**Hand-over note: micro racing quadcopter**

I visited a small workshop that makes racing craft and sells them through hobby dealers. Its customers have outgrown toys and want a ready-to-fly micro FPV racing quadcopter for halls and small outdoor tracks. These get crashed every evening, and the dealers want to mend them at the counter.

What they need:

- 300 craft a year, for a shelf price of about €180 including the dealer's margin.
- The 90 mm class, measured diagonally from motor to motor, on two cells (7.4 V).
- It must take the pack that the dealers already stock: 200 mAh, 34 × 18 × 10 mm, 8 A continuous, with a JST RCY discharge lead and a JST XH balance lead.
- It must carry their camera unit: two stacked boards of 18 × 13.4 mm, a lens 10.2 mm across, and a 5.8 GHz transmitter with a cloverleaf antenna on a rigid 2.2 mm stem. It draws 0.3 A at 5 V.
- No more than 70 g ready to fly.
- With propellers on, it fits a case compartment of 135 × 135 × 50 mm.
- At least 120 g of thrust for 3 s on a full pack, to pull out of corners.
- 4.8 minutes of hover on a pack, at 15 W.
- No breakage in a hard, flat landing at 50 g. It will also land upside down, and then the antenna must not take the whole blow.
- Dry use, in air up to 45 °C on a sunny start line.
- The motors stay off when the pack is connected and stop when the radio signal is lost. A jammed propeller is given up within 1 s.
- Set-up over USB without opening anything. A dealer changes a propeller, motor or camera with a small screwdriver and pliers.

## Design

## What 50 g does to a 63 g craft

My mass budget is 63 g. Motors, propellers, grommets, feet and the frame's four rings take about 30 g of it and stand over their own ground contact. About 33 g hangs between the arms: 0.033 × 9.81 × 50 = 16 N, of which 12 N is the middle and 4 N the nose. The nose is heavy, so I allow 4.5 N on each front arm.

## Four rotors, a pack and an antenna in 135 × 135 × 50 mm

| Choice | Taken | Rejected, and why |
|---|---|---|
| Rotor layout | X: 63.6 + 56.8 = 120.4 mm square | Plus: 90 + 56.8 = 146.8 mm long, so it fits the case only when turned by 45°, and its front motor, 45 mm ahead of the middle, stands right before the lens |
| Propeller | 57 mm, 6.9 mm between discs | 65 mm: discs overlap at 63.6 mm spacing |
| Propeller hoops | None | Four, 60 mm across, 10 × 1.2 mm, weigh about 2.1 g each: over 71 g in all |
| Pack | Under the frame, in height the motors already need | On the canopy: pack and strap reach z = 36, so antenna and guard rise 5 mm, to 51.7 mm, over the 50 mm limit |
| Motors | Brushed 8.5 × 20 mm | Brushless: a three-phase driver each, against one transistor; the price decides |

## Lift and current

On a full pack I estimate 34 g per rotor at 31,000 rpm and 2 mN m, so 136 g in all. The motor gives 1.5 mN m continuously and 2.5 at peak, so full throttle is for bursts. Hover needs 31,000 × √(15.75/34) = 21,100 rpm and 0.93 mN m, within the continuous rating. There is no gearing; the motor's own bronze bushes carry the propeller.

Full throttle draws 4 × 1.5 + 0.3 = 6.3 A. The board limits each motor to 1.8 A, so the pack never gives more than 7.5 A of its 8 A, and the 2 A motor plugs are safe. After 5 s above 1.1 A the limit folds back to 1.1 A. Half a second at 1.8 A means a jammed propeller, and disarms. A blocked motor draws 3.9 A at full duty, so a jam below 1.8 / 3.9 = 46% duty, or after the fold-back, would stay unseen by that alone. The firmware therefore also compares current with duty: half a second above half of 3.9 A × duty disarms too. A turning motor stays below that, with 1.5 / 3.9 = 38% at full throttle.

## An open tray that must not fold

The frame is one piece: four rings, four arms and a tray for the 32 × 22 mm board. The arms run at 54° to the centreline, so they meet the solid nose and the tail bar, not the middle of the thin rails. An arm is 4.4 × 3.8 mm with 0.8 mm chamfers, a section modulus of 8.8 mm³. Its root is 23.3 mm from the motor axis: 4.5 × 23.3 / 8.8 = 12 MPa, against about 45 MPa for sintered nylon.

The strap passes under the board, which leaves two rails 1.8 mm wide there. Keels deepen them to 6.4 mm. The moment is about 9 × 31.8 − 4 × 27 = 178 N mm on 22.7 mm³, or 8 MPa. The keels also flank the pack with 0.2 mm on each side. A stop in front covers most of its face.

The strap goes up one slot, over a sunk bar and down the other, so it can be changed with the board in place.

## A nose that gives the camera back

The camera slides into the pod from behind. Its lens ends 0.3 mm inside the nose. A tongue on the frame enters the pod, carries its roof in a knock and presses the camera forward through two foam pads. A saddle in the pod holds the stem in front and at the sides; a finger of the frame shuts it behind. Knocks on the antenna so reach plastic before the solder joint.

A guard rod stands through the front lobe, nearly 4 mm higher than the antenna. It is plastic, because metal there would disturb the signal. It pulls out with pliers to free the camera.

## What 300 a year pays for

Moulds for frame, canopy and pod at an assumed €4,000 each would add €13 to each of the first 900 craft. Powder printing needs none and allows the tray, slots and finger in one piece. It asks for walls of about 1 mm and 0.2 mm of play, and small holes that matter are finished by tool.

| Piece | Material | Process |
|---|---|---|
| Frame | PA12 | Sintered; four screw pilots drilled to 1.05 mm |
| Canopy | PA12 | Sintered, left white |
| Camera pod | PA12 | Sintered; guard seat reamed to 2.97 mm |
| Antenna guard | PC | Ground rod, faced and chamfered |
| Feet (4) | Silicone | Compression moulded |
| Flight board | FR4, four layers | Etched and reflowed |
| Board tapes (2), receiver tape, camera pads (2) | Foam | Laser cut |
| Battery pads (2) | Rubber | Laser cut |

Motors, propellers, grommets, receiver, camera, pack, strap, buzzer, connectors and screws are bought.

## Leads that survive a crash

Each motor's leads rise in a channel in its foot, wind once round the arm and enter through a notch under the canopy's rim. At the tail a comb pinches the two supply and two buzzer leads, so a pull does not reach their solder pads.

The red RCY plug is the only way in for flight power, and so the main switch. Pull-down resistors hold the motor transistors off at power-up. USB feeds only the logic, and its socket shows in a notch of the canopy.

## Building and mending

1. Snap grommets into the rings, push in the motors, then the feet.
2. Load the camera into the pod, press in the guard, stick the camera pads on the tongue, slide the pod over it and screw it from below.
3. Stick on the battery pads, tape in the board, lay the tail leads in the comb and plug everything in.
4. Tape the receiver under the canopy and fix the canopy with two screws.
5. Test, press on the propellers, then strap in the pack.

A propeller pulls off. A motor needs the canopy off, to reach its plug. The camera needs the canopy off, to reach its plug, then the guard out and the pod off.

## Check against the note

| Target | Verdict |
|---|---|
| 90 mm, 7.4 V, stocked pack and camera | Met at the sizes given; with only 0.2 mm on each side of the pack and round the camera boards, the fit of oversize ones is to be tested |
| 70 g | Met by the budget, 63 g; to be weighed |
| 135 × 135 × 50 mm | Met: 120.4 × 120.4 × 46.7 mm |
| 120 g thrust for 3 s | To be tested; 136 g estimated, about 102 g after the 5 s fold-back |
| 4.8 min hover at 15 W | To be tested; 2 A × 7.4 V = 15 W, and 2 A × 0.08 h = 160 of 200 mAh |
| Flat landing at 50 g | To be tested; I estimate 25 MPa at a pod screw's pilot and 1.9 mm of sag |
| Antenna, upside down | Met in part: the craft rests on guard and rear hubs. With a guard 2 mm shorter, the rear lobes would stand about 1 mm proud and share the blow; the extra length gives them 2 × 47 / 61 = 1.5 mm. The frame's sag may use up the 0.5 mm left over, so an upside-down drop must show what the lobes still take; the guard's bending under the slanting blow has yet to be worked out |
| 45 °C | To be tested: under a closed black canopy I estimate the gyro at 90 °C in still air, over its 85 °C. That is 45 °C of rise from about 0.7 W of sun and 0.7 W of the board's own heat. The white canopy lets in about half of that sun, so the rise is 45 × 1.05 / 1.4 = 34 °C and the gyro reaches 79 °C; ten slots in the roof let warm air out besides. On the start line there is no wash from the propellers, so the gyro must be measured in still air and sun, and so must the camera, which puts 5 × 0.3 = 1.5 W into a black pod |
| Motor cut-offs | Pack connected: pull-down resistors keep the motors off. Signal lost: the firmware turns them off. Jam: 0.5 s by design, at 1.8 A and, by comparing current with duty, below it; all to be tested with the firmware |
| USB | To be tested: the socket is in the open, but the tail bar below and the comb beside it reach 1.25 mm past its mouth, and a thick plug's grip may stop against them; the socket must then move out towards the tail by that much |
| Repairs | Met, with the tools named |
| 300 a year at €180 | Not costed: parts, work and the dealer's margin must be added up before release; served by brushed motors and by printing without moulds |

Weak spots, of which the first two stay open and the others fall to the firmware, the last also to the board:

- A landing on one foot puts up to 16 N on one arm, about 42 MPa, and can break it. The arms must be deeper, unless the workshop, still to be asked, settles for a spare frame.
- The strap clears the floor by 2.8 mm, so with the sag and soft feet it may touch. The feet's squash has to be worked out; over 2.8 − 1.9 = 0.9 mm, they need thicker soles.
- The RCY connector is rated at 3 A continuous, so it bears full throttle only in bursts. The fold-back still allows up to 4 × 1.1 + 0.3 = 4.7 A, so the firmware holds the pack's mean over 30 s to 3 A, at a cost in long sprints. A hover takes 2 A. Heat goes with the square, though: 7 s at 6.3 A and 23 s at 2 A average 3 A but heat like 3.5 A, so the rule must take the root mean square.
- A low pack sounds the buzzer, but the motors run on; the pilot must land. A lithium pack run flat can burn when recharged, so if it stays under 6.4 V, 3.2 V a cell, for 5 s, the firmware eases the craft down over 10 s and disarms. The camera, buzzer and board then still draw 5 × 0.4 / 6.4 = 0.3 A and can run it flat, so the pilot must unplug the pack at once; the board lacks a cut-off for them, and needs one.

Release waits for the firmware's four rules, on jams, a lost signal, root-mean-square current and a flat pack, for the gyro's and the camera's measurement, and for the points left open above.

design.py (build123d, millimetres) builds the pieces and their assembly, and ends with product, the parts list, where each made piece names the folder of its shop programs. Its other words: bodies: what moves as one, the first standing still; joins: how the copies of a body hold; joints: a tree, each at 0 in the pose drawn; cables: drawn only; order: each copy with the way it comes from, and how far; show: about six seconds of the product at work; in_place: wound, tied or threaded where it sits; yearly: how many are made in a year; spec: the ratings, loads, sizes and flows of such a product; turn: leaves its place by turning; drives: what moves each axis; tools: tool points with their payload; balances: it walks, flies, swims or balances. Part 1 of 2:

FILE: design.py
"""Micro FPV racing quadcopter, 90 mm, two cells. The tail points to +x, the left side to -y."""
import math

from build123d import *


# Rotor axes
DIAGONAL = 90
AXIS = DIAGONAL / 2 * math.cos(math.radians(45))
ROTORS = {  # side in x, side in y, hand (1 anticlockwise from above), blade angle
    "front left": (-1, -1, -1, 49),
    "front right": (-1, 1, 1, 132),
    "rear right": (1, 1, -1, 45),
    "rear left": (1, -1, 1, 129),
}

# Motor: standard 8520 coreless, 8.5 x 20 with a 1.0 x 5 shaft
MOTOR_Z, CAN_D, CAN_H, CAN_EDGE = 2, 8.5, 20, 0.6
SHAFT_D, SHAFT_OUT = 1, 5
VENT_D, VENT_R, VENT_ANGLE = 0.9, 2.7, 20
CAN_WALL, CAP_H = 0.35, 0.8
SLEEVE_D, SLEEVE_Z, SLEEVE_OUT = 2.6, 4.6, 0.3
BUSH_D, BUSH_H, BUSH_PLAY = 2, 1.6, 0.04
MAGNET_D, MAGNET_H = 6, 12.5
COIL_D, COIL_BORE, COIL_Z, COIL_H = 7.3, 6.5, 3.2, 15
COMMUTATOR_D, COMMUTATOR_Z, COIL_HUB_H, END_PLAY = 1.8, 1.2, 0.8, 0.1
SEGMENTS, SEGMENT_GAP = 5, 0.1
BRUSH_L, BRUSH_T, BRUSH_H, BRUSH_Z, BRUSH_POST = 3, 0.1, 0.8, 1.6, 2.2

# Propeller: the stock push-on type for 8520 motors
PROP_Z, HUB_H, HUB_D, HUB_END_D = 23, 6, 4, 3.6
BLADE_Z, BLADE_EDGE, CAMBER = 3.9, 0.4, 0.03
BLADE = [  # radius, width in plan, rise from trailing to leading edge, thickness
    (1, 2.8, 2.0, 1.2), (5, 5.8, 2.2, 0.9), (10, 7.7, 2.0, 0.8), (15, 8.4, 1.8, 0.8),
    (20, 8.1, 1.6, 0.7), (25, 6.9, 1.3, 0.7), (27.3, 5.9, 1.1, 0.7), (28.3, 4.6, 0.9, 0.7),
]
PROP_BORE, PROP_BORE_DEPTH = 0.98, 4  # a thumb presses it on the 1.0 shaft, which bottoms

# Frame
FRAME_Z, FRAME_H = 15.4, 3.8
FRAME_TOP = FRAME_Z + FRAME_H
RING_D, RING_BORE, RING_BEVEL, RING_UNDERCUT = 19, 11.5, 2, 1.2
ARM_W, ARM_BEVEL, ARM_ANGLE, ARM_L = 4.4, 0.8, 54, 27
BODY_NOSE, BODY_TAIL, BODY_W, BODY_BEVEL = -19, 17, 26, 0.6
BOSS_AT, BOSS_D = (15.4, 11.6), 5.4
KEEL_Z, KEEL_END = 12.8, 11
KEEL_NOSE, KEEL_RAMP, BELLY_Z = -14.8, 2, 14.6
TRAY_Z, TRAY_RIB, TAIL_RIB, TAIL_BAR = 16.4, 1.2, 2.4, 1.8
STOP_T, STOP_W, STOP_Z = 1.8, 17.2, 7
COMB_TOP, COMB_WALL, COMB_PINCH = 20, 1, 0.1
FINGER_W, FINGER_ROOT = 2.4, 1.2
POST_D, SPIGOT_D, SPIGOT_H = 4.6, 3.2, 0.8
PLAY, LEAD_IN = 0.2, 0.3

# Grommet and foot
GROMMET_D, GROMMET_LIP = 14.4, 1.4
GROMMET_GRIP, FOOT_GRIP = 0.2, 0.5  # on the can's diameter
FOOT_D, FOOT_ROUND = 11.8, 3
FOOT_H = FRAME_Z - GROMMET_LIP
FOOT_SKIN, FOOT_SEAT_D, CHANNEL_W, CHANNEL_EXIT = 0.8, 6.8, 1.8, 2.6

# Screws: ST1.4 for plastics; they form their own thread, which locks them
SCREW_D, SCREW_HEAD_D, SCREW_HEAD_H = 1.4, 2.7, 1.15
WING_SCREW_L, POD_SCREW_L = 5, 8
SCREW_POINT, SCREW_CROSS = 1.1, (1.5, 0.35, 0.6)
PILOT_D, CLEAR_D, WING_GRIP = 1.05, 1.7, 1.8  # the pilots are drilled
WING_SCREW = (-5.5, 15.2)
POD_SCREW = (-17.2, 11.8)

# Canopy
DECK_Z, DECK_SLOPE, CROWN, DECK_W = 21.7, 5, 1.8, 24.6
BROW_X, CANOPY_TAIL, TAIL_CORNER = -11, 17.3, 2.4
NOSE = [(-18, 17, 0.6, 0.3), (-15, 22.6, 1.6, 1.3)]  # x, width, height of the edge, crown
USB_NOTCH = (11, -0.8)
WING_FOOT = [(-13, 10), (-12.6, 16), (-6, 20.3), (3.6, 23.4)]
WING_CREASE = [(-10.2, 10), (-9.7, 15.7), (-3.6, 19.3), (3.6, 23.3)]
SCALLOP = [(3.2, 22.6), (0.9, 17.5), (4.2, DECK_W / 2)]
FIN = [(-11.5, 0.8, 24.5), (-6, 3.0, 26.7), (-1, 4.2, 27.6), (4, 4.6, 27.7), (10, 4.6, 27.2), (15.4, 4.6, 26)]  # x, width, crest
WING_LIFT_Y, WING_LIFT = 19, 1.3
FIN_EDGE, WING_EDGE = 0.6, 0.4  # the fin's crest and the wings' rims are blunt
AERIAL_HOLE, AERIAL_HOLE_D = (-3.3, -4.4), 1.4
ROOF_VENT, ROOF_VENT_Y, ROOF_VENTS, ROOF_VENT_PITCH = (3.6, 1.6), 8, 5, 3.6  # on each side of the fin
CANOPY_WALL, ROOM_CROWN = 1, 1.4
NOTCH_W, NOTCH_H, NOTCH_END = 2.4, 0.8, 15

# Camera pod
LENS_Z, POD_FRONT, POD_W, POD_H = 13.4, -30, 20.6, 16
CONE_L, CONE_D, CONE_ROUND, LENS_OPENING = 7, 13, 0.5, 10.6
STEM_SLOT_W, STEM_SLOT_X = 6.4, -26.2
BUTTON_WINDOW, BUTTON_AT = (3.4, 4), (-24.7, -7)
LEAD_SLOT, LEAD_SLOT_AT = (4, 1.8), (-23.4, 16.4)
POD_WALL, CONE_CORE, LUG_D, LUG_H = 1.1, 3.4, 4.4, 4.2
VENT_SLOT, VENT_SLOTS, VENT_PITCH, VENT_X = (5.4, 2.6), 4, 4, -22.9
SADDLE_Z, SADDLE_PLAY = 22, 0.1
GUARD_X, GUARD_D, GUARD_Z, GUARD_H = -29.2, 3, 23.5, 23.2
GUARD_SUNK, GUARD_SEAT_D, GUARD_BOSS_W, DRAIN_D = 4, 2.97, 6, 1.5

# Camera with its transmitter; the antenna's stem stands between the two boards
STEM_X, STEM_D = -24.4, 2.2  # RG405
CAMERA_W, CAMERA_H, CAMERA_T, CAMERA_GAP = 18, 13.4, 0.8, 2.5
SENDER_FRONT = STEM_X + STEM_D / 2
SENDER_BACK, CAMERA_X = SENDER_FRONT + CAMERA_T, SENDER_FRONT - CAMERA_GAP - CAMERA_T
CAMERA_PAD, CAMERA_PAD_T, PAD_SQUEEZE, CAMERA_PAD_Y = (3.8, 4), 2, 0.6, 3.8
TONGUE_X = SENDER_BACK + CAMERA_PAD_T - PAD_SQUEEZE
SENSOR, HEADER, HEADER_Y = (0.6, 4.8, 4), (1.6, 8), 7.8
SCREEN, SCREEN_Z, BUTTON = (1.4, 10, 7), -2.2, (1.6, 3.2, 2.4)
HOOD_D, HOOD_L, LENS_L, GLASS_D = 10.2, 2.6, 10.1, 6.4
HOLDER_D, HOLDER_L, BARREL_D = 8.6, 5, 7  # M7 lens mount

# The transmitter's cloverleaf: from shield to core, each lobe is a wavelength of 5.8 GHz, 52 mm
CORE_D, STEM_SLEEVE_D, STEM_Z = 0.5, 2.8, 14
LOBE_Z, LOBE_WIRE, LOBE_CORNER, LOBE_ARC = 31.5, 0.9, 1, 13
LOBE_LEG, LOBE_SHOULDER, LOBE_TURN = 15.6, (11.8, 10.8, 9.4), 100
LOBE_RISE, LOBE_UPPER_LEG, LOBE_APEX, LOBE_INNER = 43, 12.8, 2.2, 1.2
COLLAR_D, COLLAR_H, COLLAR_ROUND, SOLDER_GAP = 4.8, 2.6, 0.7, 0.1
BEAD_D, BEAD_H, BEAD_ROUND, BEAD_TIP_D = 2.8, 1.8, 0.8, 1.4

# Flight board and what it carries
BOARD_X, BOARD_L, BOARD_W, BOARD_T, BOARD_ROUND = 1, 32, 22, 0.8, 1.5
TAPE_T, TAPE, TAPE_ROUND, TAPE_X = 1, (4, 20), 1, (-11.5, 10)
BOARD_Z = TRAY_Z + TAPE_T
BOARD_TOP = BOARD_Z + BOARD_T
USB_AT, USB_W, USB_L, USB_H, USB_MOUTH = (14.2, -5.1), 7.5, 5, 2.5, 3.35
USB_INSIDE, USB_TONGUE, USB_LATCH, USB_LATCH_AT = (6.9, 1.85), (5, 0.6), (1.2, 0.7, 0.5), (1.2, 2.2)  # USB micro-B
SOCKET_PITCH, SOCKET_L, SOCKET_H, SOCKET_Y = 1.2, 4.3, 1.4, 7.7  # JST ACH
SOCKET_MOUTH, PLUG_L, PLUG_H, PLUG_KEY, PLUG_KEY_X = 2.3, 3.3, 1.2, (0.8, 0.6), 0.5
PLUG_TIGHT = 0.06  # the plugs' friction ribs
SOCKET_X = {-1: -11.8, 1: 7.4}  # front and rear motors
CAMERA_SOCKET_X, RECEIVER_SOCKET = -1.25, (-1.2, -7.2)
PAD_X, PLUG_PADS, BUZZER_PADS = 15.1, (4.2, 7), (0.4, 2)  # y of plus and minus
LAMP_AT = (13.2, -10.3)  # in the canopy's notch, beside the USB socket
RECEIVER_X, RECEIVER, RECEIVER_TOP = -3, (14, 10, 0.6), 21.3
RADIO_CHIP, CRYSTAL, CRYSTAL_AT = (4, 4, 0.8), (2, 2.5, 0.6), (-4.5, 1)
RECEIVER_TAPE, RECEIVER_TAPE_T = (12, 6), 0.5
LOOP_X, LOOP_Y, LOOP_Z = (-12.8, 9), 6.4, 20.1  # the receiver's slack

# Battery, strap and supply leads
BATTERY_X, BATTERY, BATTERY_ROUND, BATTERY_EDGE = 1.6, (34, 18, 10), 2, 0.4
BATTERY_NOSE, BATTERY_TAIL = BATTERY_X - BATTERY[0] / 2, BATTERY_X + BATTERY[0] / 2
GRIP_PAD, GRIP_PAD_T, GRIP_PAD_X, GRIP_PAD_SUNK, GRIP_PAD_SQUEEZE = (4, 13), 1, (-11, 12), 0.6, 0.1
GRIP_PAD_Z = BELLY_Z + GRIP_PAD_SUNK - GRIP_PAD_T
BATTERY_Z = GRIP_PAD_Z + GRIP_PAD_SQUEEZE - BATTERY[2]
STRAP_X, STRAP_W, STRAP_T = -0.5, 13, 1.5
STRAP_PLAY, STRAP_BEND, STRAP_LAP, STRAP_JOG, HOOK_GAP = 0.3, 1, 6.6, 2.6, 0.1
BAR_TOP = BOARD_Z - STRAP_T - STRAP_PLAY
STRAP_END, HOOK_TAB, HOOK_PITCH = 14.2, (10.8, 2, 0.3), 0.9
RED_PLUG_AT, RED_PLUG_TURN = (31.8, 9.3, 17.6), (0, 2, -8.5)
RED_PLUG, RED_PLUG_X, RED_PITCH = (15, 6.8, 4.2), 6.6, 2.5  # JST RCY
RED_WALL, RED_KEY, RED_PIN, CRIMP_SUNK = 0.6, 0.6, 0.6, 2
PACK_SOCKET, PACK_SOCKET_AT = (13.5, 5.4, 2.8), (-1, 13.4, 11.2)  # JST RCY
BALANCE_PLUG, BALANCE_LIP, BALANCE_RIB = (4.1, 7.5, 8.3), (5.7, 0.9, 9.8), (0.6, 5, 0.8)  # JST XH
BALANCE_AT, BALANCE_PITCH = (21.9, -3.8, 9.3), 2.5
BUZZER_AT, BUZZER, BUZZER_PORT = (27.5, -3.2, 7.9), (4, 7.2, 5), 1.2
BUZZER_PLUG, BUZZER_KEY, BUZZER_LIP, BUZZER_PITCH = (2.8, 6, 3.4), (1.2, 1.6), 0.8, 2
SHRINK_D, SHRINK_FLARE, SHRINK_NECK, SHRINK_L, SHRINK_WALL = 5.9, 0.7, 3.6, 13.2, 0.4
LEAD_Z, LEAD_COIL, LEAD_PITCH = FRAME_TOP + NOTCH_H / 2, 3.1, 9.5
MOTOR_LEAD_D, SIGNAL_LEAD_D, BUZZER_LEAD_D, BALANCE_LEAD_D, AERIAL_D = 0.6, 0.5, 1, 0.8, 0.5
PLUG_LEAD_D = 1.7  # 22 AWG silicone wire, the thickest that RCY contacts take

UP = (Align.CENTER, Align.CENTER, Align.MIN)
DOWN = (Align.CENTER, Align.CENTER, Align.MAX)


def both_sides(point):
    return [(point[0], side * point[1]) for side in (-1, 1)]


def arm_heading(sx, sy):
    """The direction from a motor along its arm, in degrees."""
    return math.degrees(math.atan2(-sy * math.sin(math.radians(ARM_ANGLE)), -sx * math.cos(math.radians(ARM_ANGLE))))


def deck_z(x):
    """The height of the canopy's edge and wings, which slope down to the tail."""
    return DECK_Z - x * math.tan(math.radians(DECK_SLOPE))


def crown_section(x, width, edge_z, crown, base_z=FRAME_TOP):
    with BuildSketch(Plane.YZ.offset(x)) as section:
        with BuildLine():
            Polyline((-width / 2, edge_z), (-width / 2, base_z), (width / 2, base_z), (width / 2, edge_z))
            ThreePointArc((width / 2, edge_z), (0, edge_z + crown), (-width / 2, edge_z))
        make_face()
    return section.sketch


def fin_section(x, width, crest):
    root = min(deck_z(x) + CROWN - PLAY, crest - PLAY)
    with BuildSketch(Plane.YZ.offset(x)) as section:
        Polygon((-width / 2, root - PLAY), (width / 2, root - PLAY), (width / 2, root), (FIN_EDGE / 2, crest),
                (-FIN_EDGE / 2, crest), (-width / 2, root), align=None)
    return section.sketch


def wing_outline(points, height):
    """Front edge and swept outer edge of a wing; height gives z at each x."""
    root, corner, middle, tip = [(x, y, height(x)) for x, y in points]
    back = BODY_TAIL / 2
    with BuildLine() as outline:
        ThreePointArc(corner, middle, tip)
        Polyline(tip, (back, tip[1], height(back)), (back, root[1], height(back)), root, corner)
    return Face(outline.wire())


def camber_line(width, rise):
    """Trailing edge, middle and leading edge of a blade section, as (y, z)."""
    return [(-width / 2, BLADE_Z - rise / 2), (0, BLADE_Z + CAMBER * width), (width / 2, BLADE_Z + rise / 2)]


def blade_section(radius, width, rise, thickness):
    line, half = camber_line(width, rise), (BLADE_EDGE / 2, thickness / 2, BLADE_EDGE / 2)
    back = [(y, z + h) for (y, z), h in zip(line, half)]
    face = [(y, z - h) for (y, z), h in zip(line, half)]
    with BuildSketch(Plane.YZ.offset(radius)) as section:
        with BuildLine():
            Spline(*back)
            Line(back[2], face[2])
            Spline(*face[::-1])
            Line(face[0], back[0])
        make_face()
    return section.sketch


def lobe_corners():
    """Corner points of one antenna lobe, from the collar round to the core, and the bend radius at each."""
    rise, turn = math.radians(LOBE_RISE), math.radians(LOBE_TURN)
    upper = [(run * math.cos(rise) * math.cos(turn), run * math.cos(rise) * math.sin(turn), LOBE_APEX + run * math.sin(rise))
             for run in (LOBE_UPPER_LEG, LOBE_INNER)]
    return [(STEM_D / 2 + SOLDER_GAP, 0, 0), (LOBE_LEG, 0, 0), LOBE_SHOULDER, *upper], [LOBE_CORNER, LOBE_ARC, LOBE_CORNER]


def make_frame():
    with BuildPart() as ring:
        with BuildSketch(Plane.XZ):
            inner, outer = RING_BORE / 2, RING_D / 2
            Polygon((inner + LEAD_IN, FRAME_Z), (outer - RING_UNDERCUT, FRAME_Z), (outer, FRAME_Z + RING_UNDERCUT),
                    (outer, FRAME_TOP - RING_BEVEL), (outer - RING_BEVEL, FRAME_TOP), (inner + LEAD_IN, FRAME_TOP),
                    (inner, FRAME_TOP - LEAD_IN), (inner, FRAME_Z + LEAD_IN), align=None)
        revolve(axis=Axis.Z)
        with BuildSketch(Plane.YZ.offset(GROMMET_D / 2)) as arm:
            with Locations((0, FRAME_Z + FRAME_H / 2)):
                Rectangle(ARM_W, FRAME_H)
            chamfer(arm.vertices(), ARM_BEVEL)
        extrude(amount=ARM_L - GROMMET_D / 2)
    tail, roof = BODY_TAIL + TAIL_BAR, LENS_Z + POD_H / 2 - POD_WALL
    # Keel under each rail: it stiffens the open tray and flanks the pack
    with BuildPart() as keel:
        with BuildSketch(Plane.YZ.offset(KEEL_NOSE)) as section:
            with Locations((BODY_W / 2, KEEL_Z)):
                Rectangle((BODY_W - BATTERY[1]) / 2 - PLAY, FRAME_Z - KEEL_Z, align=(Align.MAX, Align.MIN))
            chamfer(section.vertices().group_by(Axis.Y)[0], LEAD_IN)
        extrude(amount=tail - KEEL_NOSE)
        with BuildSketch(Plane.XZ):
            Polygon((KEEL_NOSE, KEEL_Z), (KEEL_NOSE + KEEL_RAMP, KEEL_Z), (KEEL_NOSE, BELLY_Z), align=None)
            Polygon((KEEL_END, KEEL_Z), (tail, KEEL_Z), (tail, BELLY_Z), align=None)
        extrude(amount=-BODY_W, mode=Mode.SUBTRACT)
    with BuildPart() as frame:
        # Body
        with Locations(((BODY_NOSE + BODY_TAIL) / 2, 0, FRAME_Z)):
            Box(BODY_TAIL - BODY_NOSE, BODY_W, FRAME_H, align=UP)
        chamfer(frame.edges().filter_by(Axis.X).group_by(Axis.Z)[-1], BODY_BEVEL)
        # Bar that ties the rear arms together, low enough for the USB socket, and the belly under the tray
        with Locations((BODY_TAIL, 0, FRAME_Z)):
            Box(TAIL_BAR, BODY_W, BOARD_TOP - PLAY - FRAME_Z, align=(Align.MIN, Align.CENTER, Align.MIN))
        with BuildSketch(Plane.XY.offset(BELLY_Z)):
            with Locations((tail, 0)):
                Rectangle(tail - KEEL_NOSE, BODY_W, align=(Align.MAX, Align.CENTER))
                Rectangle(tail - BATTERY_NOSE, STOP_W, align=(Align.MAX, Align.CENTER))
        extrude(amount=FRAME_Z - BELLY_Z)
        add(keel.part)
        mirror(keel.part, Plane.XZ)
        # Stop that takes most of the pack's front face in a crash
        with BuildSketch(Plane.YZ.offset(BATTERY_NOSE)) as stop:
            with Locations((0, STOP_Z)):
                Rectangle(STOP_W, FRAME_Z - STOP_Z, align=(Align.CENTER, Align.MIN))
            fillet(stop.vertices().group_by(Axis.Y)[0], BATTERY_ROUND)
        extrude(amount=-STOP_T)
        # Arms and rings, with a round boss at the root of each rear arm
        with Locations(*[Location((sx * AXIS, sy * AXIS, 0), arm_heading(sx, sy)) for sx, sy, *_ in ROTORS.values()]):
            add(ring.part)
        with BuildSketch(Plane.XY.offset(BELLY_Z)):
            with Locations(*both_sides(BOSS_AT)):
                Circle(BOSS_D / 2)
        extrude(amount=FRAME_TOP - BELLY_Z)
        # Screw posts under the wings, with spigots that locate the canopy
        with BuildSketch(Plane.XY.offset(FRAME_Z)):
            with Locations((WING_SCREW[0], 0)):
                SlotCenterToCenter(2 * WING_SCREW[1], POST_D, rotation=90)
        extrude(amount=FRAME_H)
        with BuildSketch(Plane.XY.offset(FRAME_TOP)):
            with Locations(*both_sides(WING_SCREW)):
                Circle(SPIGOT_D / 2)
        extrude(amount=SPIGOT_H)
        chamfer(frame.edges().group_by(Axis.Z)[-1], LEAD_IN)
        # Tongue that carries the pod's roof in a knock and presses the camera in through foam pads
        with BuildSketch(Plane.XY.offset(FRAME_Z)) as tongue:
            with Locations((BODY_NOSE, 0)):
                Rectangle(BODY_NOSE - TONGUE_X, POD_W - 2 * (POD_WALL + PLAY), align=(Align.MAX, Align.CENTER))
            chamfer(tongue.vertices().group_by(Axis.X)[0], 2 * LEAD_IN)
        extrude(amount=roof - PLAY - FRAME_Z)
        # Finger that reaches over the transmitter and shuts the pod's saddle behind the antenna's stem
        with BuildSketch(Plane.XZ):
            tip = SENDER_FRONT + SADDLE_PLAY
            Polygon((BODY_NOSE, FRAME_TOP), (BODY_NOSE, SADDLE_Z), (tip, SADDLE_Z), (tip, roof + PLAY),
                    (TONGUE_X - FINGER_ROOT, roof + PLAY), (TONGUE_X, FRAME_TOP), align=None)
        extrude(amount=FINGER_W / 2, both=True)
        # Tray for the flight board, with a lead-in; low ribs back the board under the USB socket and on both sides of the strap
        with BuildSketch(Plane.XY.offset(BOARD_Z - PLAY)):
            with Locations((BOARD_X, 0)):
                RectangleRounded(BOARD_L + 2 * PLAY, BOARD_W + 2 * PLAY, BOARD_ROUND)
        extrude(amount=FRAME_H, mode=Mode.SUBTRACT)
        with BuildSketch(Plane.XY.offset(FRAME_TOP - LEAD_IN)):
            with Locations((BOARD_X, 0)):
                RectangleRounded(BOARD_L + 2 * PLAY, BOARD_W + 2 * PLAY, BOARD_ROUND)
        extrude(amount=LEAD_IN, taper=-45, mode=Mode.SUBTRACT)
        with BuildSketch(Plane.XY.offset(BOARD_TOP - PLAY)):
            with Locations((BODY_TAIL, 0)):
                Rectangle(2 * TAIL_RIB, 2 * (USB_W / 2 - USB_AT[1] + 3 * PLAY))
        extrude(amount=FRAME_H, mode=Mode.SUBTRACT)
        with BuildSketch(Plane.XY.offset(TRAY_Z)):
            with Locations((BOARD_X - TAIL_RIB / 2, 0)):
                RectangleRounded(BOARD_L + 2 * PLAY - TAIL_RIB, BOARD_W + 2 * PLAY, BOARD_ROUND)
            with Locations((STRAP_X, 0)):
                Rectangle(STRAP_W + 2 * (STRAP_PLAY + TRAY_RIB), BODY_W, mode=Mode.SUBTRACT)
        extrude(amount=FRAME_H, mode=Mode.SUBTRACT)
        # Comb that pinches the four tail leads and keeps a pull off their solder pads
        with BuildSketch(Plane.YZ.offset(CANOPY_TAIL + PLAY)):
            left, right = BUZZER_PADS[0] - BUZZER_LEAD_D / 2 - COMB_WALL, PLUG_PADS[1] + PLUG_LEAD_D / 2 + COMB_WALL
            with Locations((left, BOARD_Z)):
                Rectangle(right - left, COMB_TOP - BOARD_Z, align=Align.MIN)
            for lanes, lead in ((BUZZER_PADS, BUZZER_LEAD_D), (PLUG_PADS, PLUG_LEAD_D)):
                with Locations(*[(y, COMB_TOP) for y in lanes]):
                    SlotOverall(2 * (COMB_TOP - BOARD_TOP), lead - COMB_PINCH, rotation=90, mode=Mode.SUBTRACT)
        extrude(amount=tail - CANOPY_TAIL - PLAY)
        # Way for the strap, which threads in with the board in place: up one slot, over a sunk bar and down the other
        with BuildSketch(Plane.YZ.offset(STRAP_X)):
            with Locations((0, KEEL_Z)):
                Rectangle(BOARD_W + 2 * PLAY, BOARD_Z - KEEL_Z, align=(Align.CENTER, Align.MIN))
            with Locations((0, (BELLY_Z + BAR_TOP) / 2)):
                RectangleRounded(BATTERY[1], BAR_TOP - BELLY_Z, 2 * PLAY, mode=Mode.SUBTRACT)
        extrude(amount=STRAP_W / 2 + STRAP_PLAY, both=True, mode=Mode.SUBTRACT)
        # Seats of the pack's rubber pads, and the screws' pilots
        with BuildSketch(Plane.XY.offset(BELLY_Z)):
            with Locations(*[(x, 0) for x in GRIP_PAD_X]):
                RectangleRounded(GRIP_PAD[0] + 2 * PLAY, GRIP_PAD[1] + 2 * PLAY, TAPE_ROUND)
        extrude(amount=GRIP_PAD_SUNK, mode=Mode.SUBTRACT)
        with BuildSketch(Plane.XY.offset(FRAME_Z)):
            with Locations(*both_sides(WING_SCREW), *both_sides(POD_SCREW)):
                Circle(PILOT_D / 2)
        extrude(amount=FRAME_H + SPIGOT_H, mode=Mode.SUBTRACT)
    return frame.part


def make_canopy():
    with BuildPart() as wing:
        loft([wing_outline(WING_FOOT, lambda x: FRAME_TOP), wing_outline(WING_FOOT, lambda x: FRAME_TOP + WING_EDGE),
              wing_outline(WING_CREASE, deck_z)], ruled=True)
        with BuildSketch(Plane.XY.offset(FRAME_Z)):
            with BuildLine():
                ThreePointArc(*SCALLOP)
                Polyline(SCALLOP[2], (SCALLOP[2][0], 0), (BODY_TAIL, 0), (BODY_TAIL, BODY_W), (SCALLOP[0][0], BODY_W), SCALLOP[0])
            make_face()
        extrude(amount=POD_H, mode=Mode.SUBTRACT)
        # The underside rises toward the tip
        split(bisect_by=Plane((0, WING_LIFT_Y, FRAME_TOP), z_dir=(0, -WING_LIFT, WING_FOOT[-1][1] - WING_LIFT_Y)), keep=Keep.TOP)
    with BuildPart() as fin:
        loft([fin_section(*row) for row in FIN])
        foot, tip = Vector(USB_NOTCH[0], 0, deck_z(USB_NOTCH[0]) + CROWN), Vector(FIN[-1][0], 0, FIN[-1][2] - FIN_EDGE)
        split(bisect_by=Plane(foot, z_dir=(tip - foot).cross(Vector(0, 1, 0))), keep=Keep.TOP)
    # Room for the boards, open at the tail, with a flat land for the receiver's tape
    with BuildPart() as room:
        ceiling = [(NOSE[1][0] + CANOPY_WALL / 2, FRAME_TOP + NOSE[1][2] - CANOPY_WALL, NOSE[1][3] - PLAY)]
        ceiling += [(x, deck_z(x) + CROWN - CANOPY_WALL - ROOM_CROWN, ROOM_CROWN) for x in (BROW_X + CANOPY_WALL / 2, CANOPY_TAIL + 1)]
        loft([crown_section(x, BOARD_W - 2 * PLAY, edge, crown, FRAME_Z) for x, edge, crown in ceiling], ruled=True)
        with Locations((RECEIVER_X + RECEIVER_TAPE[0] / 2 + PLAY, 0, RECEIVER_TOP + RECEIVER_TAPE_T)):
            Box(BOARD_L, RECEIVER_TAPE[1] + 2 * PLAY, FRAME_H, align=(Align.MAX, Align.CENTER, Align.MIN), mode=Mode.SUBTRACT)
    with BuildPart() as canopy:
        # Nose and crowned deck
        loft([crown_section(x, width, FRAME_TOP + edge, crown) for x, width, edge, crown in NOSE]
             + [crown_section(x, DECK_W, deck_z(x), CROWN) for x in (BROW_X, CANOPY_TAIL)], ruled=True)
        add(wing.part)
        mirror(wing.part, Plane.XZ)
        add(room.part, mode=Mode.SUBTRACT)
        # Notch for the USB socket, the clipped right corner, the aerial's hole and the vents that let warm air out
        with BuildSketch(Plane.XY.offset(FRAME_Z)):
            with Locations(USB_NOTCH):
                Rectangle(DECK_W, DECK_W, align=(Align.MIN, Align.MAX))
            with Locations((CANOPY_TAIL, DECK_W / 2)):
                RegularPolygon(TAIL_CORNER, 4)
            with Locations(AERIAL_HOLE):
                Circle(AERIAL_HOLE_D / 2)
            with GridLocations(ROOF_VENT_PITCH, 2 * ROOF_VENT_Y, ROOF_VENTS, 2):
                SlotOverall(*ROOF_VENT, rotation=90)
        extrude(amount=POD_H, mode=Mode.SUBTRACT)
        add(fin.part)
        # Notches that let the motor and camera leads out over the frame's rails
        with BuildSketch(Plane.XY.offset(FRAME_TOP)):
            with Locations(*[(x, 0) for x in SOCKET_X.values()]):
                Rectangle(NOTCH_W, 2 * NOTCH_END)
            with Locations((CAMERA_SOCKET_X, 0)):
                Rectangle(NOTCH_W, NOTCH_END, align=(Align.CENTER, Align.MIN))
        extrude(amount=NOTCH_H, mode=Mode.SUBTRACT)
        # Sunk screw holes, and seats for the frame's spigots
        with Locations(*both_sides(WING_SCREW)):
            with Locations((0, 0, FRAME_TOP)):
                Cylinder(CLEAR_D / 2, WING_GRIP, align=UP, mode=Mode.SUBTRACT)
                Cylinder(SPIGOT_D / 2 + PLAY, SPIGOT_H, align=UP, mode=Mode.SUBTRACT)
            with Locations((0, 0, FRAME_TOP + WING_GRIP)):
                Cylinder(SCREW_HEAD_D / 2 + PLAY, WING_SCREW_L, align=UP, mode=Mode.SUBTRACT)
    return canopy.part


def make_camera_pod():
    front = Plane.YZ.offset(POD_FRONT).shift_origin((POD_FRONT, 0, LENS_Z))
    length, seat = BODY_NOSE - POD_FRONT, front.offset(CAMERA_X - POD_FRONT)
    with BuildPart() as pod:
        # Box, barrel and nose cone, flat underneath
        with BuildSketch(front):
            Rectangle(POD_W, POD_H)
            Circle(POD_W / 2 - PLAY / 2)
        extrude(amount=length)
        with Locations(front):
            Cone(CONE_D / 2, POD_W / 2 - PLAY / 2, CONE_L, align=DOWN)
        fillet(pod.edges().group_by(Axis.X)[0], CONE_ROUND)
        split(bisect_by=Plane.XY.offset(LENS_Z - POD_H / 2), keep=Keep.TOP)
        # Lugs that reach under the front arms
        with BuildSketch(Plane.XY.offset(FRAME_Z)) as lug:
            with Locations(POD_SCREW):
                Circle(LUG_D / 2)
            Polygon((BODY_NOSE - LUG_D, POD_W / 2 - POD_WALL), (POD_SCREW[0], POD_W / 2 - POD_WALL + PLAY), POD_SCREW,
                    (BODY_NOSE - LUG_D, POD_W / 2), align=None)
            make_hull()
            with Locations(POD_SCREW):
                Circle(CLEAR_D / 2, mode=Mode.SUBTRACT)
            mirror(about=Plane.XZ)
        extrude(amount=-LUG_H)
        # Camera pocket, open at the back
        with BuildSketch(seat):
            Rectangle(POD_W - 2 * POD_WALL, POD_H - 2 * POD_WALL)
        extrude(amount=BODY_NOSE - CAMERA_X, mode=Mode.SUBTRACT)
        # The cone is cored out round the lens, but for the guard's boss
        core = CAMERA_X - POD_FRONT + CONE_CORE
        with BuildSketch(seat):
            Circle(POD_H / 2 - POD_WALL - PLAY)
            Rectangle(GUARD_BOSS_W, POD_H, align=(Align.CENTER, Align.MIN), mode=Mode.SUBTRACT)
        extrude(amount=-core, mode=Mode.SUBTRACT)
        # Lens opening, and the pocket's lead-in
        with Locations(seat):
            Cylinder(LENS_OPENING / 2, CAMERA_X - POD_FRONT + CONE_L, align=DOWN, mode=Mode.SUBTRACT)
        with BuildSketch(front.offset(length - LEAD_IN)):
            Rectangle(POD_W - 2 * POD_WALL, POD_H - 2 * POD_WALL)
        extrude(amount=LEAD_IN, taper=-30, mode=Mode.SUBTRACT)
        # Seat of the antenna guard, reamed to a light press fit, with a lead-in and a hole to knock out a broken stub
        with Locations((GUARD_X, 0, GUARD_Z)):
            Cylinder(GUARD_SEAT_D / 2, 2 * GUARD_SUNK, mode=Mode.SUBTRACT)
            Cylinder(DRAIN_D / 2, GUARD_Z - LENS_Z, align=DOWN, mode=Mode.SUBTRACT)
            Cone(GUARD_SEAT_D / 2 - LEAD_IN, GUARD_SEAT_D / 2 + 3 * LEAD_IN, 4 * LEAD_IN, mode=Mode.SUBTRACT)
        # Slot for the antenna's stem
        with BuildSketch(Plane.XY.offset(SADDLE_Z)):
            with Locations((STEM_SLOT_X, 0)):
                RectangleRounded(length, STEM_SLOT_W, STEM_D, align=(Align.MIN, Align.CENTER))
        extrude(amount=POD_H, mode=Mode.SUBTRACT)
        # Window over the channel button; low in the slot, a saddle holds the stem in front and at both sides
        with BuildSketch(Plane.XY.offset(LENS_Z + POD_H / 4)):
            with Locations(BUTTON_AT):
                Rectangle(*BUTTON_WINDOW)
            with Locations((STEM_X + length / 2, 0)):
                SlotCenterToCenter(length, STEM_D + 2 * SADDLE_PLAY)
            with Locations((SENDER_FRONT, 0)):
                RectangleRounded(length, STEM_SLOT_W, STEM_D, align=(Align.MIN, Align.CENTER))
        extrude(amount=POD_H, mode=Mode.SUBTRACT)
        # Vents in the floor: air rises along both boards and leaves by the window and the slot
        with BuildSketch(Plane.XY.offset(LENS_Z - POD_H / 2)):
            with Locations((VENT_X, 0)):
                with GridLocations(0, VENT_PITCH, 1, VENT_SLOTS):
                    SlotOverall(*VENT_SLOT)
        extrude(amount=POD_WALL, mode=Mode.SUBTRACT)
        # Slot in the right wall for the camera's leads
        with BuildSketch(Plane.XZ):
            with Locations(LEAD_SLOT_AT):
                SlotOverall(*LEAD_SLOT)
        extrude(amount=-POD_W, mode=Mode.SUBTRACT)
    return pod.part


def make_antenna_guard():
    with BuildPart() as guard:
        Cylinder(GUARD_D / 2, GUARD_SUNK + GUARD_H, align=UP)
        chamfer(guard.edges().filter_by(GeomType.CIRCLE), LEAD_IN)
    return guard.part


def make_anticlockwise_propeller():
    with BuildPart() as blade:
        loft([blade_section(*row) for row in BLADE])
    with BuildPart() as propeller:
        # The hub is widest where the blades leave it, and drafted to both ends
        with BuildSketch(Plane.XZ):
            waist = BLADE[1][2] / 2
            Polygon((0, 0), (HUB_END_D / 2 - 0.1, 0), (HUB_D / 2, BLADE_Z - waist), (HUB_D / 2, BLADE_Z + waist),
                    (HUB_END_D / 2, HUB_H), (0, HUB_H), align=None)
        revolve(axis=Axis.Z)
        ends = propeller.edges().filter_by(GeomType.CIRCLE).sort_by(Axis.Z)
        fillet([ends[0], ends[-1]], LEAD_IN)
        with PolarLocations(0, 2):
            add(blade.part)
        # Bore with its lead-in
        Cylinder(PROP_BORE / 2, PROP_BORE_DEPTH, align=UP, mode=Mode.SUBTRACT)
        Cone(PROP_BORE / 2 + LEAD_IN, PROP_BORE / 2, LEAD_IN, align=UP, mode=Mode.SUBTRACT)
    return propeller.part


def make_clockwise_propeller():
    other = make_anticlockwise_propeller()
    with BuildPart() as propeller:
        mirror(other, Plane.XZ)
    return propeller.part


def foot_outside():
    with BuildPart() as cup:
        Cylinder(FOOT_D / 2, FOOT_H, align=UP)
        fillet(cup.edges().sort_by(Axis.Z)[0], FOOT_ROUND)
    return cup.part


def make_foot():
    outside = foot_outside()
    with BuildPart() as foot:
        add(outside)
        # Bore that grips the can, with a ledge for its rim
        with BuildSketch(Plane.XZ):
            bore, seat = (CAN_D - FOOT_GRIP) / 2, FOOT_SEAT_D / 2
            Polygon((0, FOOT_SKIN), (seat - 0.5, FOOT_SKIN), (seat, MOTOR_Z), (bore, MOTOR_Z), (bore, FOOT_H - 0.5),
                    (bore + 0.5, FOOT_H), (0, FOOT_H), align=None)
        revolve(axis=Axis.Z, mode=Mode.SUBTRACT)
        # Channel that takes the motor's leads up to a notch in the rim
        with BuildSketch(Plane.XZ) as channel:
            with Locations((0, FOOT_SKIN)):
                Rectangle(FOOT_D / 2 - FOOT_SKIN, FOOT_H, align=Align.MIN)
            fillet(channel.vertices().group_by(Axis.Y)[0].sort_by(Axis.X)[-1], FOOT_ROUND - FOOT_SKIN)
            with Locations((0, FOOT_H - CHANNEL_EXIT)):
                Rectangle(FOOT_D, FOOT_H, align=Align.MIN)
        extrude(amount=CHANNEL_W / 2, both=True, mode=Mode.SUBTRACT)
    return foot.part


def make_grommet():
    with BuildPart() as grommet:
        with BuildSketch(Plane.XZ) as section:
            bore, groove, lip = (CAN_D - GROMMET_GRIP) / 2, RING_BORE / 2, GROMMET_D / 2
            Polygon((bore, -GROMMET_LIP), (lip, -GROMMET_LIP), (lip, 0), (groove, 0), (groove, FRAME_H), (lip, FRAME_H),
                    (lip, FRAME_H + GROMMET_LIP - 0.3), (bore, FRAME_H + GROMMET_LIP), align=None)
            rim = section.vertices().group_by(Axis.X)[-1].sort_by(Axis.Y)
            fillet([rim[0], rim[-1]], 0.9)
        revolve(axis=Axis.Z)
    return grommet.part


def tube(outside, inside, z, height):
    with BuildPart() as part:
        with BuildSketch(Plane.XY.offset(z)):
            Circle(outside / 2)
            Circle(inside / 2, mode=Mode.SUBTRACT)
        extrude(amount=height)
    return part.part


def make_motor_can():
    with BuildPart() as can:
        Cylinder(CAN_D / 2, CAN_H, align=UP)
        fillet(can.edges().sort_by(Axis.Z)[-1], CAN_EDGE)
        chamfer(can.edges().sort_by(Axis.Z)[0], PLAY)
        Cylinder(CAN_D / 2 - CAN_WALL, CAN_H - 0.5, align=UP, mode=Mode.SUBTRACT)
        with Locations((0, 0, CAN_H)):
            Cylinder(SLEEVE_D / 2 + CAN_WALL, 2, align=DOWN)
        Hole(SLEEVE_D / 2)
        with PolarLocations(VENT_R, 2, VENT_ANGLE):
            Hole(VENT_D / 2)
    return can.part


def make_motor_sleeve():
    return tube(SLEEVE_D, BUSH_D, SLEEVE_Z, CAN_H + SLEEVE_OUT - SLEEVE_Z)


def make_motor_bush():
    return tube(BUSH_D, SHAFT_D + BUSH_PLAY, 0, BUSH_H)


def make_motor_magnet():
    return tube(MAGNET_D, SLEEVE_D, SLEEVE_Z, MAGNET_H)


def make_motor_winding():
    return tube(COIL_D, COIL_BORE, COIL_Z, COIL_H)


def make_motor_commutator():
    with BuildPart() as commutator:
        with Locations((0, 0, SLEEVE_Z - END_PLAY)):
            Cylinder(COMMUTATOR_D / 2, SLEEVE_Z - END_PLAY - COMMUTATOR_Z, align=DOWN)
        with Locations((0, 0, SLEEVE_Z - END_PLAY - PLAY)):
            Cylinder(COIL_BORE / 2, COIL_HUB_H, align=DOWN)
        Hole(SHAFT_D / 2)
        # Gaps between the segments
        with Locations((0, 0, COMMUTATOR_Z)):
            with PolarLocations(COMMUTATOR_D / 2, SEGMENTS):
                Box(2 * SEGMENT_GAP, SEGMENT_GAP, BRUSH_H * 2, align=UP, mode=Mode.SUBTRACT)
    return commutator.part


def make_motor_shaft():
    with BuildPart() as shaft:
        with Locations((0, 0, CAP_H)):
            Cylinder(SHAFT_D / 2, CAN_H + SHAFT_OUT - CAP_H, align=UP)
        chamfer(shaft.edges().filter_by(GeomType.CIRCLE), 0.1)
    return shaft.part


def make_motor_end_cap():
    # The anticlockwise motor's: its posts hold the brushes so that they trail
    with BuildPart() as cap:
        Cylinder(CAN_D / 2 - CAN_WALL, CAP_H, align=UP)
        with PolarLocations(0, 2):
            with Locations((BRUSH_POST, COMMUTATOR_D / 2 + BRUSH_T / 2, CAP_H)):
                Box(0.8, 1, BRUSH_Z + BRUSH_H - CAP_H, align=(Align.MIN, Align.CENTER, Align.MIN))
        # Terminal block, where the two leads leave
        Box(1.6, CHANNEL_W - 2 * PLAY, MOTOR_Z - FOOT_SKIN - 0.1, align=DOWN)
    return cap.part


def make_clockwise_end_cap():
    other = make_motor_end_cap()
    with BuildPart() as cap:
        mirror(other, Plane.XZ)
    return cap.part


def make_motor_brush():
    with BuildPart() as brush:
        with Locations((BRUSH_POST, 0, BRUSH_Z)):
            Box(BRUSH_L, BRUSH_T, BRUSH_H, align=(Align.MAX, Align.CENTER, Align.MIN))
    return brush.part


def make_flight_board():
    with BuildPart() as board:
        with BuildSketch():
            with Locations((BOARD_X, 0)):
                RectangleRounded(BOARD_L, BOARD_W, BOARD_ROUND)
        extrude(amount=BOARD_T)
    return board.part


def tape_pad(size, thickness):
    with BuildPart() as pad:
        with BuildSketch():
            RectangleRounded(*size, TAPE_ROUND)
        extrude(amount=thickness)
    return pad.part


def make_board_tape():
    return tape_pad(TAPE, TAPE_T)


def make_receiver_tape():
    return tape_pad(RECEIVER_TAPE, RECEIVER_TAPE_T)


def make_camera_pad():
    return tape_pad(CAMERA_PAD, CAMERA_PAD_T)


def make_battery_pad():
    return tape_pad(GRIP_PAD, GRIP_PAD_T)


def make_usb_socket():
    back = Plane.YZ.offset(USB_MOUTH - USB_L)
    with BuildPart() as socket:
        with BuildSketch(back) as shell:
            Rectangle(USB_W, USB_H, align=(Align.CENTER, Align.MIN))
            chamfer(shell.vertices().group_by(Axis.Y)[0], 0.8)
            fillet(shell.vertices().group_by(Axis.Y)[-1], 0.5)
        extrude(amount=USB_L)
        with BuildSketch(back.offset(1.4)) as mouth:
            with Locations((0, USB_H / 2)):
                Rectangle(*USB_INSIDE)
            chamfer(mouth.vertices().group_by(Axis.Y)[0], 0.7)
            with Locations((0, 1.5)):
                Rectangle(*USB_TONGUE, mode=Mode.SUBTRACT)
        extrude(amount=USB_L, mode=Mode.SUBTRACT)
        # Latch windows
        with Locations(*[(x, y, USB_H) for x, y in both_sides(USB_LATCH_AT)]):
            Box(*USB_LATCH, align=DOWN, mode=Mode.SUBTRACT)
    return socket.part


def plug_shape(pins, tight):
    """The leads leave toward +x, and a rib on one side is the key."""
    width = (pins + 0.5) * SOCKET_PITCH
    with BuildPart() as plug:
        with Locations((SOCKET_MOUTH - PLUG_L / 2, 0, SOCKET_H)):
            Box(PLUG_L, width + tight, PLUG_H, align=DOWN)
        with Locations((PLUG_KEY_X, width / 2, SOCKET_H)):
            Box(*PLUG_KEY, PLUG_H, align=DOWN)
    return plug.part


def socket_shape(pins):
    seat = plug_shape(pins, 0)
    with BuildPart() as socket:
        with Locations((SOCKET_MOUTH - SOCKET_L / 2, 0)):
            Box(SOCKET_L, (pins + 1.5) * SOCKET_PITCH, SOCKET_H, align=UP)
        add(seat, mode=Mode.SUBTRACT)
    return socket.part


def make_lead_socket():
    return socket_shape(2)


def make_lead_plug():
    return plug_shape(2, PLUG_TIGHT)


def make_receiver_socket():
    return socket_shape(3)


def make_receiver_plug():
    return plug_shape(3, PLUG_TIGHT)


def make_receiver():
    with BuildPart() as receiver:
        Box(*RECEIVER, align=DOWN)
        # Radio chip and crystal, facing down
        with Locations((0, 0, -RECEIVER[2])):
            Box(*RADIO_CHIP, align=DOWN)
        with Locations((*CRYSTAL_AT, -RECEIVER[2])):
            Box(*CRYSTAL, align=DOWN)
    return receiver.part


def make_camera_board():
    with BuildPart() as board:
        with BuildSketch(Plane.YZ):
            RectangleRounded(CAMERA_W, CAMERA_H, 0.6)
        extrude(amount=CAMERA_T)
        # Image sensor
        Box(*SENSOR, align=(Align.MAX, Align.CENTER, Align.CENTER))
    return board.part


def make_camera_header():
    with BuildPart() as header:
        with Locations((CAMERA_T + CAMERA_GAP / 2, 0, 0)):
            Box(CAMERA_GAP, *HEADER)
    return header.part


def make_video_transmitter():
    back = SENDER_BACK - CAMERA_X
    with BuildPart() as sender:
        with BuildSketch(Plane.YZ.offset(back)):
            RectangleRounded(CAMERA_W, CAMERA_H, 0.6)
        extrude(amount=-CAMERA_T)
        # Screened radio stage
        with Locations((back, 0, SCREEN_Z)):
            Box(*SCREEN, align=(Align.MIN, Align.CENTER, Align.CENTER))
    return sender.part


def make_channel_button():
    with BuildPart() as button:
        with Locations((SENDER_FRONT - CAMERA_X, BUTTON_AT[1], CAMERA_H / 2)):
            Box(*BUTTON, align=(Align.MAX, Align.CENTER, Align.MAX))
    return button.part


def make_lens_holder():
    with BuildPart() as holder:
        with BuildSketch(Plane.YZ):
            Circle(HOLDER_D / 2)
            Circle(BARREL_D / 2, mode=Mode.SUBTRACT)
        extrude(amount=-HOLDER_L)
    return holder.part


def make_lens_barrel():
    with BuildPart() as barrel:
        with BuildSketch():
            hood = HOOD_L - LENS_L
            Polygon((-1, 2), (-1, BARREL_D / 2), (hood, BARREL_D / 2), (hood, HOOD_D / 2), (-LENS_L, HOOD_D / 2),
                    (-LENS_L, HOOD_D / 2 - 0.7), (0.8 - LENS_L, GLASS_D / 2), (2 - LENS_L, GLASS_D / 2), (2 - LENS_L, 2), align=None)
        revolve(axis=Axis.X)
    return barrel.part


def make_lens():
    with BuildPart() as lens:
        with BuildSketch():
            with BuildLine():
                Polyline((0.9 - LENS_L, GLASS_D / 2), (2 - LENS_L, GLASS_D / 2), (2 - LENS_L, 0), (0.1 - LENS_L, 0))
                TangentArc((0.1 - LENS_L, 0), (0.9 - LENS_L, GLASS_D / 2), tangent=(0, 1))
            make_face()
        revolve(axis=Axis.X)
    return lens.part


def bead_z():
    """The height, over the lower legs, of the tip of the bead, whose cone lies on the four upper legs."""
    rise = math.radians(LOBE_RISE)
    return LOBE_APEX + LOBE_WIRE / 2 / math.cos(rise) + BEAD_TIP_D / 2 * math.tan(rise)


def make_antenna_stem():
    # Shield, insulation and core as one solid: the collar sits on the shield, the bead on the core
    with BuildPart() as stem:
        with Locations((0, 0, STEM_Z - LOBE_Z)):
            Cylinder(STEM_D / 2, LOBE_Z - STEM_Z + COLLAR_H / 2 + 0.4, align=UP)
        Cylinder(CORE_D / 2, bead_z() + BEAD_H, align=UP)
    return stem.part


def make_stem_sleeve():
    return tube(STEM_SLEEVE_D, STEM_D, GUARD_Z - LOBE_Z, LOBE_Z - GUARD_Z - COLLAR_H / 2)


def make_antenna_collar():
    with BuildPart() as collar:
        Cylinder(COLLAR_D / 2, COLLAR_H)
        fillet(collar.edges().sort_by(Axis.Z)[-1], COLLAR_ROUND)
        Hole((STEM_D + SOLDER_GAP) / 2)
        with Locations(Plane.XZ, Plane.YZ):
            Cylinder((LOBE_WIRE + SOLDER_GAP) / 2, 2 * COLLAR_D, mode=Mode.SUBTRACT)
    return collar.part


def make_antenna_bead():
    with BuildPart() as bead:
        with BuildSketch(Plane.XZ) as section:
            bore, cone = (CORE_D + SOLDER_GAP) / 2, (BEAD_D - BEAD_TIP_D) / 2 * math.tan(math.radians(LOBE_RISE))
            Polygon((bore, 0), (BEAD_TIP_D / 2, 0), (BEAD_D / 2, cone), (BEAD_D / 2, BEAD_H), (bore, BEAD_H), align=None)
            fillet(section.vertices().group_by(Axis.X)[-1].sort_by(Axis.Y)[-1], BEAD_ROUND)
        revolve(axis=Axis.Z)
    return bead.part


def make_antenna_lobe():
    corners, radii = lobe_corners()
    with BuildPart() as lobe:
        with BuildLine() as path:
            FilletPolyline(*corners, radius=radii)
        with BuildSketch(Plane.YZ.offset(corners[0][0])):
            Circle(LOBE_WIRE / 2)
        sweep(path=path.wire())
    return lobe.part


def make_battery():
    with BuildPart() as battery:
        Box(*BATTERY, align=UP)
        tail = battery.edges().group_by(Axis.X)[-1]
        fillet([edge for edge in battery.edges() if edge not in tail], BATTERY_ROUND)
        fillet(battery.faces().sort_by(Axis.X)[-1].edges(), BATTERY_EDGE)
    return battery.part


def make_battery_socket():
    """The red plug's mate. Its leads enter at the origin, and its live contacts lie deep in two holes at the far end."""
    length, width, height = PACK_SOCKET
    with BuildPart() as socket:
        with BuildSketch(Plane.YZ) as section:
            Rectangle(width, height)
            chamfer(section.vertices().group_by(Axis.Y)[0], RED_KEY)
        extrude(amount=-length)
        with BuildSketch(Plane.YZ.offset(-length)):
            with GridLocations(RED_PITCH, 0, 2, 1):
                Rectangle(RED_PIN + PLAY, RED_PIN + PLAY)
        extrude(amount=length / 2, mode=Mode.SUBTRACT)
        with BuildSketch(Plane.YZ):
            with GridLocations(RED_PITCH, 0, 2, 1):
                Circle(PLUG_LEAD_D / 2)
        extrude(amount=-CRIMP_SUNK, mode=Mode.SUBTRACT)
    return socket.part


def make_balance_plug():
    """Its leads enter at the origin, behind the lip."""
    along = (Align.CENTER, Align.MIN, Align.CENTER)
    with BuildPart() as plug:
        Box(*BALANCE_PLUG, align=along)
        Box(*BALANCE_LIP, align=along)
        # Two key ribs, and the three contacts' holes
        with Locations(*[(BALANCE_PLUG[0] / 2, BALANCE_PLUG[1], side * BALANCE_PITCH) for side in (-1, 1)]):
            Box(*BALANCE_RIB, align=(Align.MIN, Align.MAX, Align.CENTER))
        with BuildSketch(Plane.XZ.offset(-BALANCE_PLUG[1])):
            with GridLocations(0, BALANCE_PITCH, 1, 3):
                Rectangle(RED_PIN + PLAY, RED_PIN + PLAY)
        extrude(amount=BALANCE_PLUG[1] / 2, mode=Mode.SUBTRACT)
        with BuildSketch(Plane.XZ):
            with GridLocations(0, BALANCE_PITCH, 1, 3):
                Circle(BALANCE_LEAD_D / 2)
        extrude(amount=-CRIMP_SUNK, mode=Mode.SUBTRACT)
    return plug.part


def make_buzzer():
    with BuildPart() as buzzer:
        Box(*BUZZER)
        # Socket with its keyway, and the sound port underneath
        Box(*BUZZER_PLUG, align=UP, mode=Mode.SUBTRACT)
        with Locations((BUZZER_PLUG[0] / 2, 0, 0)):
            Box(*BUZZER_KEY, BUZZER_PLUG[2], align=UP, mode=Mode.SUBTRACT)
        with Locations((0, 0, -BUZZER[2] / 2)):
            Cylinder(BUZZER_PORT / 2, BUZZER_PORT, align=UP, mode=Mode.SUBTRACT)
    return buzzer.part


def make_buzzer_plug():
    with BuildPart() as plug:
        Box(BUZZER_PLUG[0], BUZZER_PLUG[1] + PLUG_TIGHT, BUZZER_PLUG[2], align=UP)
        with Locations((BUZZER_PLUG[0] / 2, 0, 0)):
            Box(*BUZZER_KEY, BUZZER_PLUG[2], align=UP)
        with Locations((0, 0, BUZZER_PLUG[2])):
            Box(*BUZZER[:2], BUZZER_LIP, align=DOWN)
            with GridLocations(0, BUZZER_PITCH, 1, 2):
                Hole(BUZZER_LEAD_D / 2)
    return plug.part

def make_strap():
    side, top, bottom = (BATTERY[1] + STRAP_T) / 2, BAR_TOP - BATTERY_Z + STRAP_T / 2, -STRAP_T / 2
    lap = side + STRAP_T + HOOK_GAP
    with BuildPart() as strap:
        # From its inner end round the pack and over the frame's bar; the outer end laps down the left side
        with BuildSketch(Plane.YZ):
            with BuildLine():
                FilletPolyline((-side, STRAP_LAP - STRAP_T / 2), (-side, bottom), (side, bottom), (side, top), (-side, top),
                               (-side, STRAP_LAP + STRAP_JOG), (-lap, STRAP_LAP), (-lap, STRAP_BEND), radius=STRAP_BEND)
                offset(amount=STRAP_T / 2)
            make_face()
        extrude(amount=STRAP_W / 2, both=True)
        # Its tip stands out as a pull tab
        with BuildSketch() as end:
            with Locations((0, -STRAP_END)):
                Rectangle(STRAP_W, STRAP_END - lap, align=(Align.CENTER, Align.MIN))
            fillet(end.vertices().group_by(Axis.Y)[0].sort_by(Axis.X)[0], HOOK_TAB[1])
        extrude(amount=STRAP_T)
    return strap.part


def make_hook_tab():
    length, width, base = HOOK_TAB
    with BuildPart() as tab:
        with Locations(((STRAP_W - length) / 2, width / 2 - STRAP_END, STRAP_T)):
            Box(length, width, base, align=UP)
            with GridLocations(HOOK_PITCH, 0, round(length / HOOK_PITCH), 1):
                Box(HOOK_PITCH / 2, width, 2 * base, align=UP)
    return tab.part


def make_red_plug():
    length, width, height = RED_PLUG
    with BuildPart() as plug:
        with BuildSketch(Plane.YZ.offset(RED_PLUG_X)):
            RectangleRounded(width, height, 0.3)
        extrude(amount=length)
        # Keyed shroud round the two pins
        with BuildSketch(Plane.YZ.offset(RED_PLUG_X + length)) as mouth:
            Rectangle(width - 2 * RED_WALL, height - 2 * RED_WALL)
            chamfer(mouth.vertices().group_by(Axis.Y)[0], RED_KEY)
        extrude(amount=-length / 2, mode=Mode.SUBTRACT)
        with BuildSketch(Plane.YZ.offset(RED_PLUG_X + length / 2)):
            with GridLocations(RED_PITCH, 0, 2, 1):
                Rectangle(RED_PIN, RED_PIN)
        extrude(amount=length / 3)
    return plug.part


def shrink_outline(wall):
    """The heat-shrink's outside, or with no wall its inside: flared and round on the leads, square on the plug."""
    neck = SHRINK_D / 2 - SHRINK_WALL + wall
    with BuildPart() as shape:
        with Locations(Plane.YZ):
            Cone(neck + SHRINK_FLARE / 2, neck, SHRINK_NECK, align=UP)
        with BuildSketch(Plane.YZ.offset(SHRINK_NECK)):
            Circle(neck)
        with BuildSketch(Plane.YZ.offset(RED_PLUG_X)) as square:
            RectangleRounded(RED_PLUG[1] + 2 * wall, RED_PLUG[2] + 2 * wall, 0.3 + wall)
        loft()
        extrude(square.sketch, amount=SHRINK_L - RED_PLUG_X)
    return shape.part


def make_plug_sleeve():
    outside, inside = shrink_outline(SHRINK_WALL), shrink_outline(0)
    with BuildPart() as sleeve:
        add(outside)
        add(inside, mode=Mode.SUBTRACT)
    return sleeve.part


def tapping_screw(length):
    with BuildPart() as screw:
        Cylinder(SCREW_HEAD_D / 2, SCREW_HEAD_H, align=UP)
        fillet(screw.edges().sort_by(Axis.Z)[-1], 0.5)
        Cylinder(SCREW_D / 2, length - SCREW_POINT, align=DOWN)
        with Locations((0, 0, -length)):
            Cone(0.15, SCREW_D / 2, SCREW_POINT, align=UP)
        with Locations((0, 0, SCREW_HEAD_H)):
            with PolarLocations(0, 2, 0, 180):
                Box(*SCREW_CROSS, align=DOWN, mode=Mode.SUBTRACT)
    return screw.part


def make_wing_screw():
    return tapping_screw(WING_SCREW_L)


def make_pod_screw():
    return tapping_screw(POD_SCREW_L)


# Places
MOTOR_AT = [Location((sx * AXIS, sy * AXIS, MOTOR_Z), arm_heading(sx, sy)) for sx, sy, *_ in ROTORS.values()]
HANDS = [hand for _, _, hand, _ in ROTORS.values()]
PROP_AT = {hand: [Location((sx * AXIS, sy * AXIS, PROP_Z), angle) for sx, sy, h, angle in ROTORS.values() if h == hand] for hand in (1, -1)}
SOCKET_AT = [Location((SOCKET_X[sx], sy * SOCKET_Y, BOARD_TOP), sy * 90) for sx, sy, *_ in ROTORS.values()]
SOCKET_AT.append(Location((CAMERA_SOCKET_X, SOCKET_Y, BOARD_TOP), 90))
CAMERA_AT = Location((CAMERA_X, 0, LENS_Z))
ANTENNA_AT = Location((STEM_X, 0, LOBE_Z), 45)
RED_AT = Location(RED_PLUG_AT, RED_PLUG_TURN)

if __name__ == "__main__":
    can, sleeve, bush, magnet = make_motor_can(), make_motor_sleeve(), make_motor_bush(), make_motor_magnet()
    winding, commutator, shaft = make_motor_winding(), make_motor_commutator(), make_motor_shaft()
    end_cap, clockwise_cap, brush = make_motor_end_cap(), make_clockwise_end_cap(), make_motor_brush()
    grommet, foot, battery_pad = make_grommet(), make_foot(), make_battery_pad()
    anticlockwise, clockwise = make_anticlockwise_propeller(), make_clockwise_propeller()
    socket, plug, tape, header = make_lead_socket(), make_lead_plug(), make_board_tape(), make_camera_header()
    lobe, pad, wing_screw, pod_screw = make_antenna_lobe(), make_camera_pad(), make_wing_screw(), make_pod_screw()
    assembly = Compound(children=[
        Location() * make_frame(),  # Frame-1
        Location() * make_canopy(),  # Canopy-1
        Location() * make_camera_pod(),  # Camera pod-1
        Location((GUARD_X, 0, GUARD_Z - GUARD_SUNK)) * make_antenna_guard(),  # Antenna guard-1
        *[place * Pos(Z=FRAME_Z - MOTOR_Z) * grommet for place in MOTOR_AT],  # Grommet
        *[place * Pos(Z=-MOTOR_Z) * foot for place in MOTOR_AT],  # Foot
        *[place * can for place in MOTOR_AT],  # Motor can
        *[place * sleeve for place in MOTOR_AT],  # Motor sleeve
        *[place * Pos(Z=z) * bush for place in MOTOR_AT for z in (SLEEVE_Z, CAN_H + SLEEVE_OUT - BUSH_H)],  # Motor bush
        *[place * magnet for place in MOTOR_AT],  # Motor magnet
        *[place * end_cap for place, hand in zip(MOTOR_AT, HANDS) if hand > 0],  # Motor end cap
        *[place * clockwise_cap for place, hand in zip(MOTOR_AT, HANDS) if hand < 0],  # Clockwise end cap
        *[place * Rot(Z=angle) * Pos(Y=hand * (COMMUTATOR_D + BRUSH_T) / 2) * brush for place, hand in zip(MOTOR_AT, HANDS) for angle in (0, 180)],  # Motor brush
        *[place * shaft for place in MOTOR_AT],  # Motor shaft
        *[place * commutator for place in MOTOR_AT],  # Motor commutator
        *[place * winding for place in MOTOR_AT],  # Motor winding
        *[place * clockwise for place in PROP_AT[-1]],  # Clockwise propeller
        *[place * anticlockwise for place in PROP_AT[1]],  # Anticlockwise propeller
        *[Location((x, 0, TRAY_Z)) * tape for x in TAPE_X],  # Board tape
        Location((0, 0, BOARD_Z)) * make_flight_board(),  # Flight board-1
        Location((*USB_AT, BOARD_TOP)) * make_usb_socket(),  # USB socket-1
        *[place * socket for place in SOCKET_AT],  # Lead socket
        *[place * plug for place in SOCKET_AT],  # Lead plug
        Location((*RECEIVER_SOCKET, BOARD_TOP)) * make_receiver_socket(),  # Receiver socket-1
        Location((*RECEIVER_SOCKET, BOARD_TOP)) * make_receiver_plug(),  # Receiver plug-1
        Location((RECEIVER_X, 0, RECEIVER_TOP)) * make_receiver(),  # Receiver-1
        Location((RECEIVER_X, 0, RECEIVER_TOP)) * make_receiver_tape(),  # Receiver tape-1
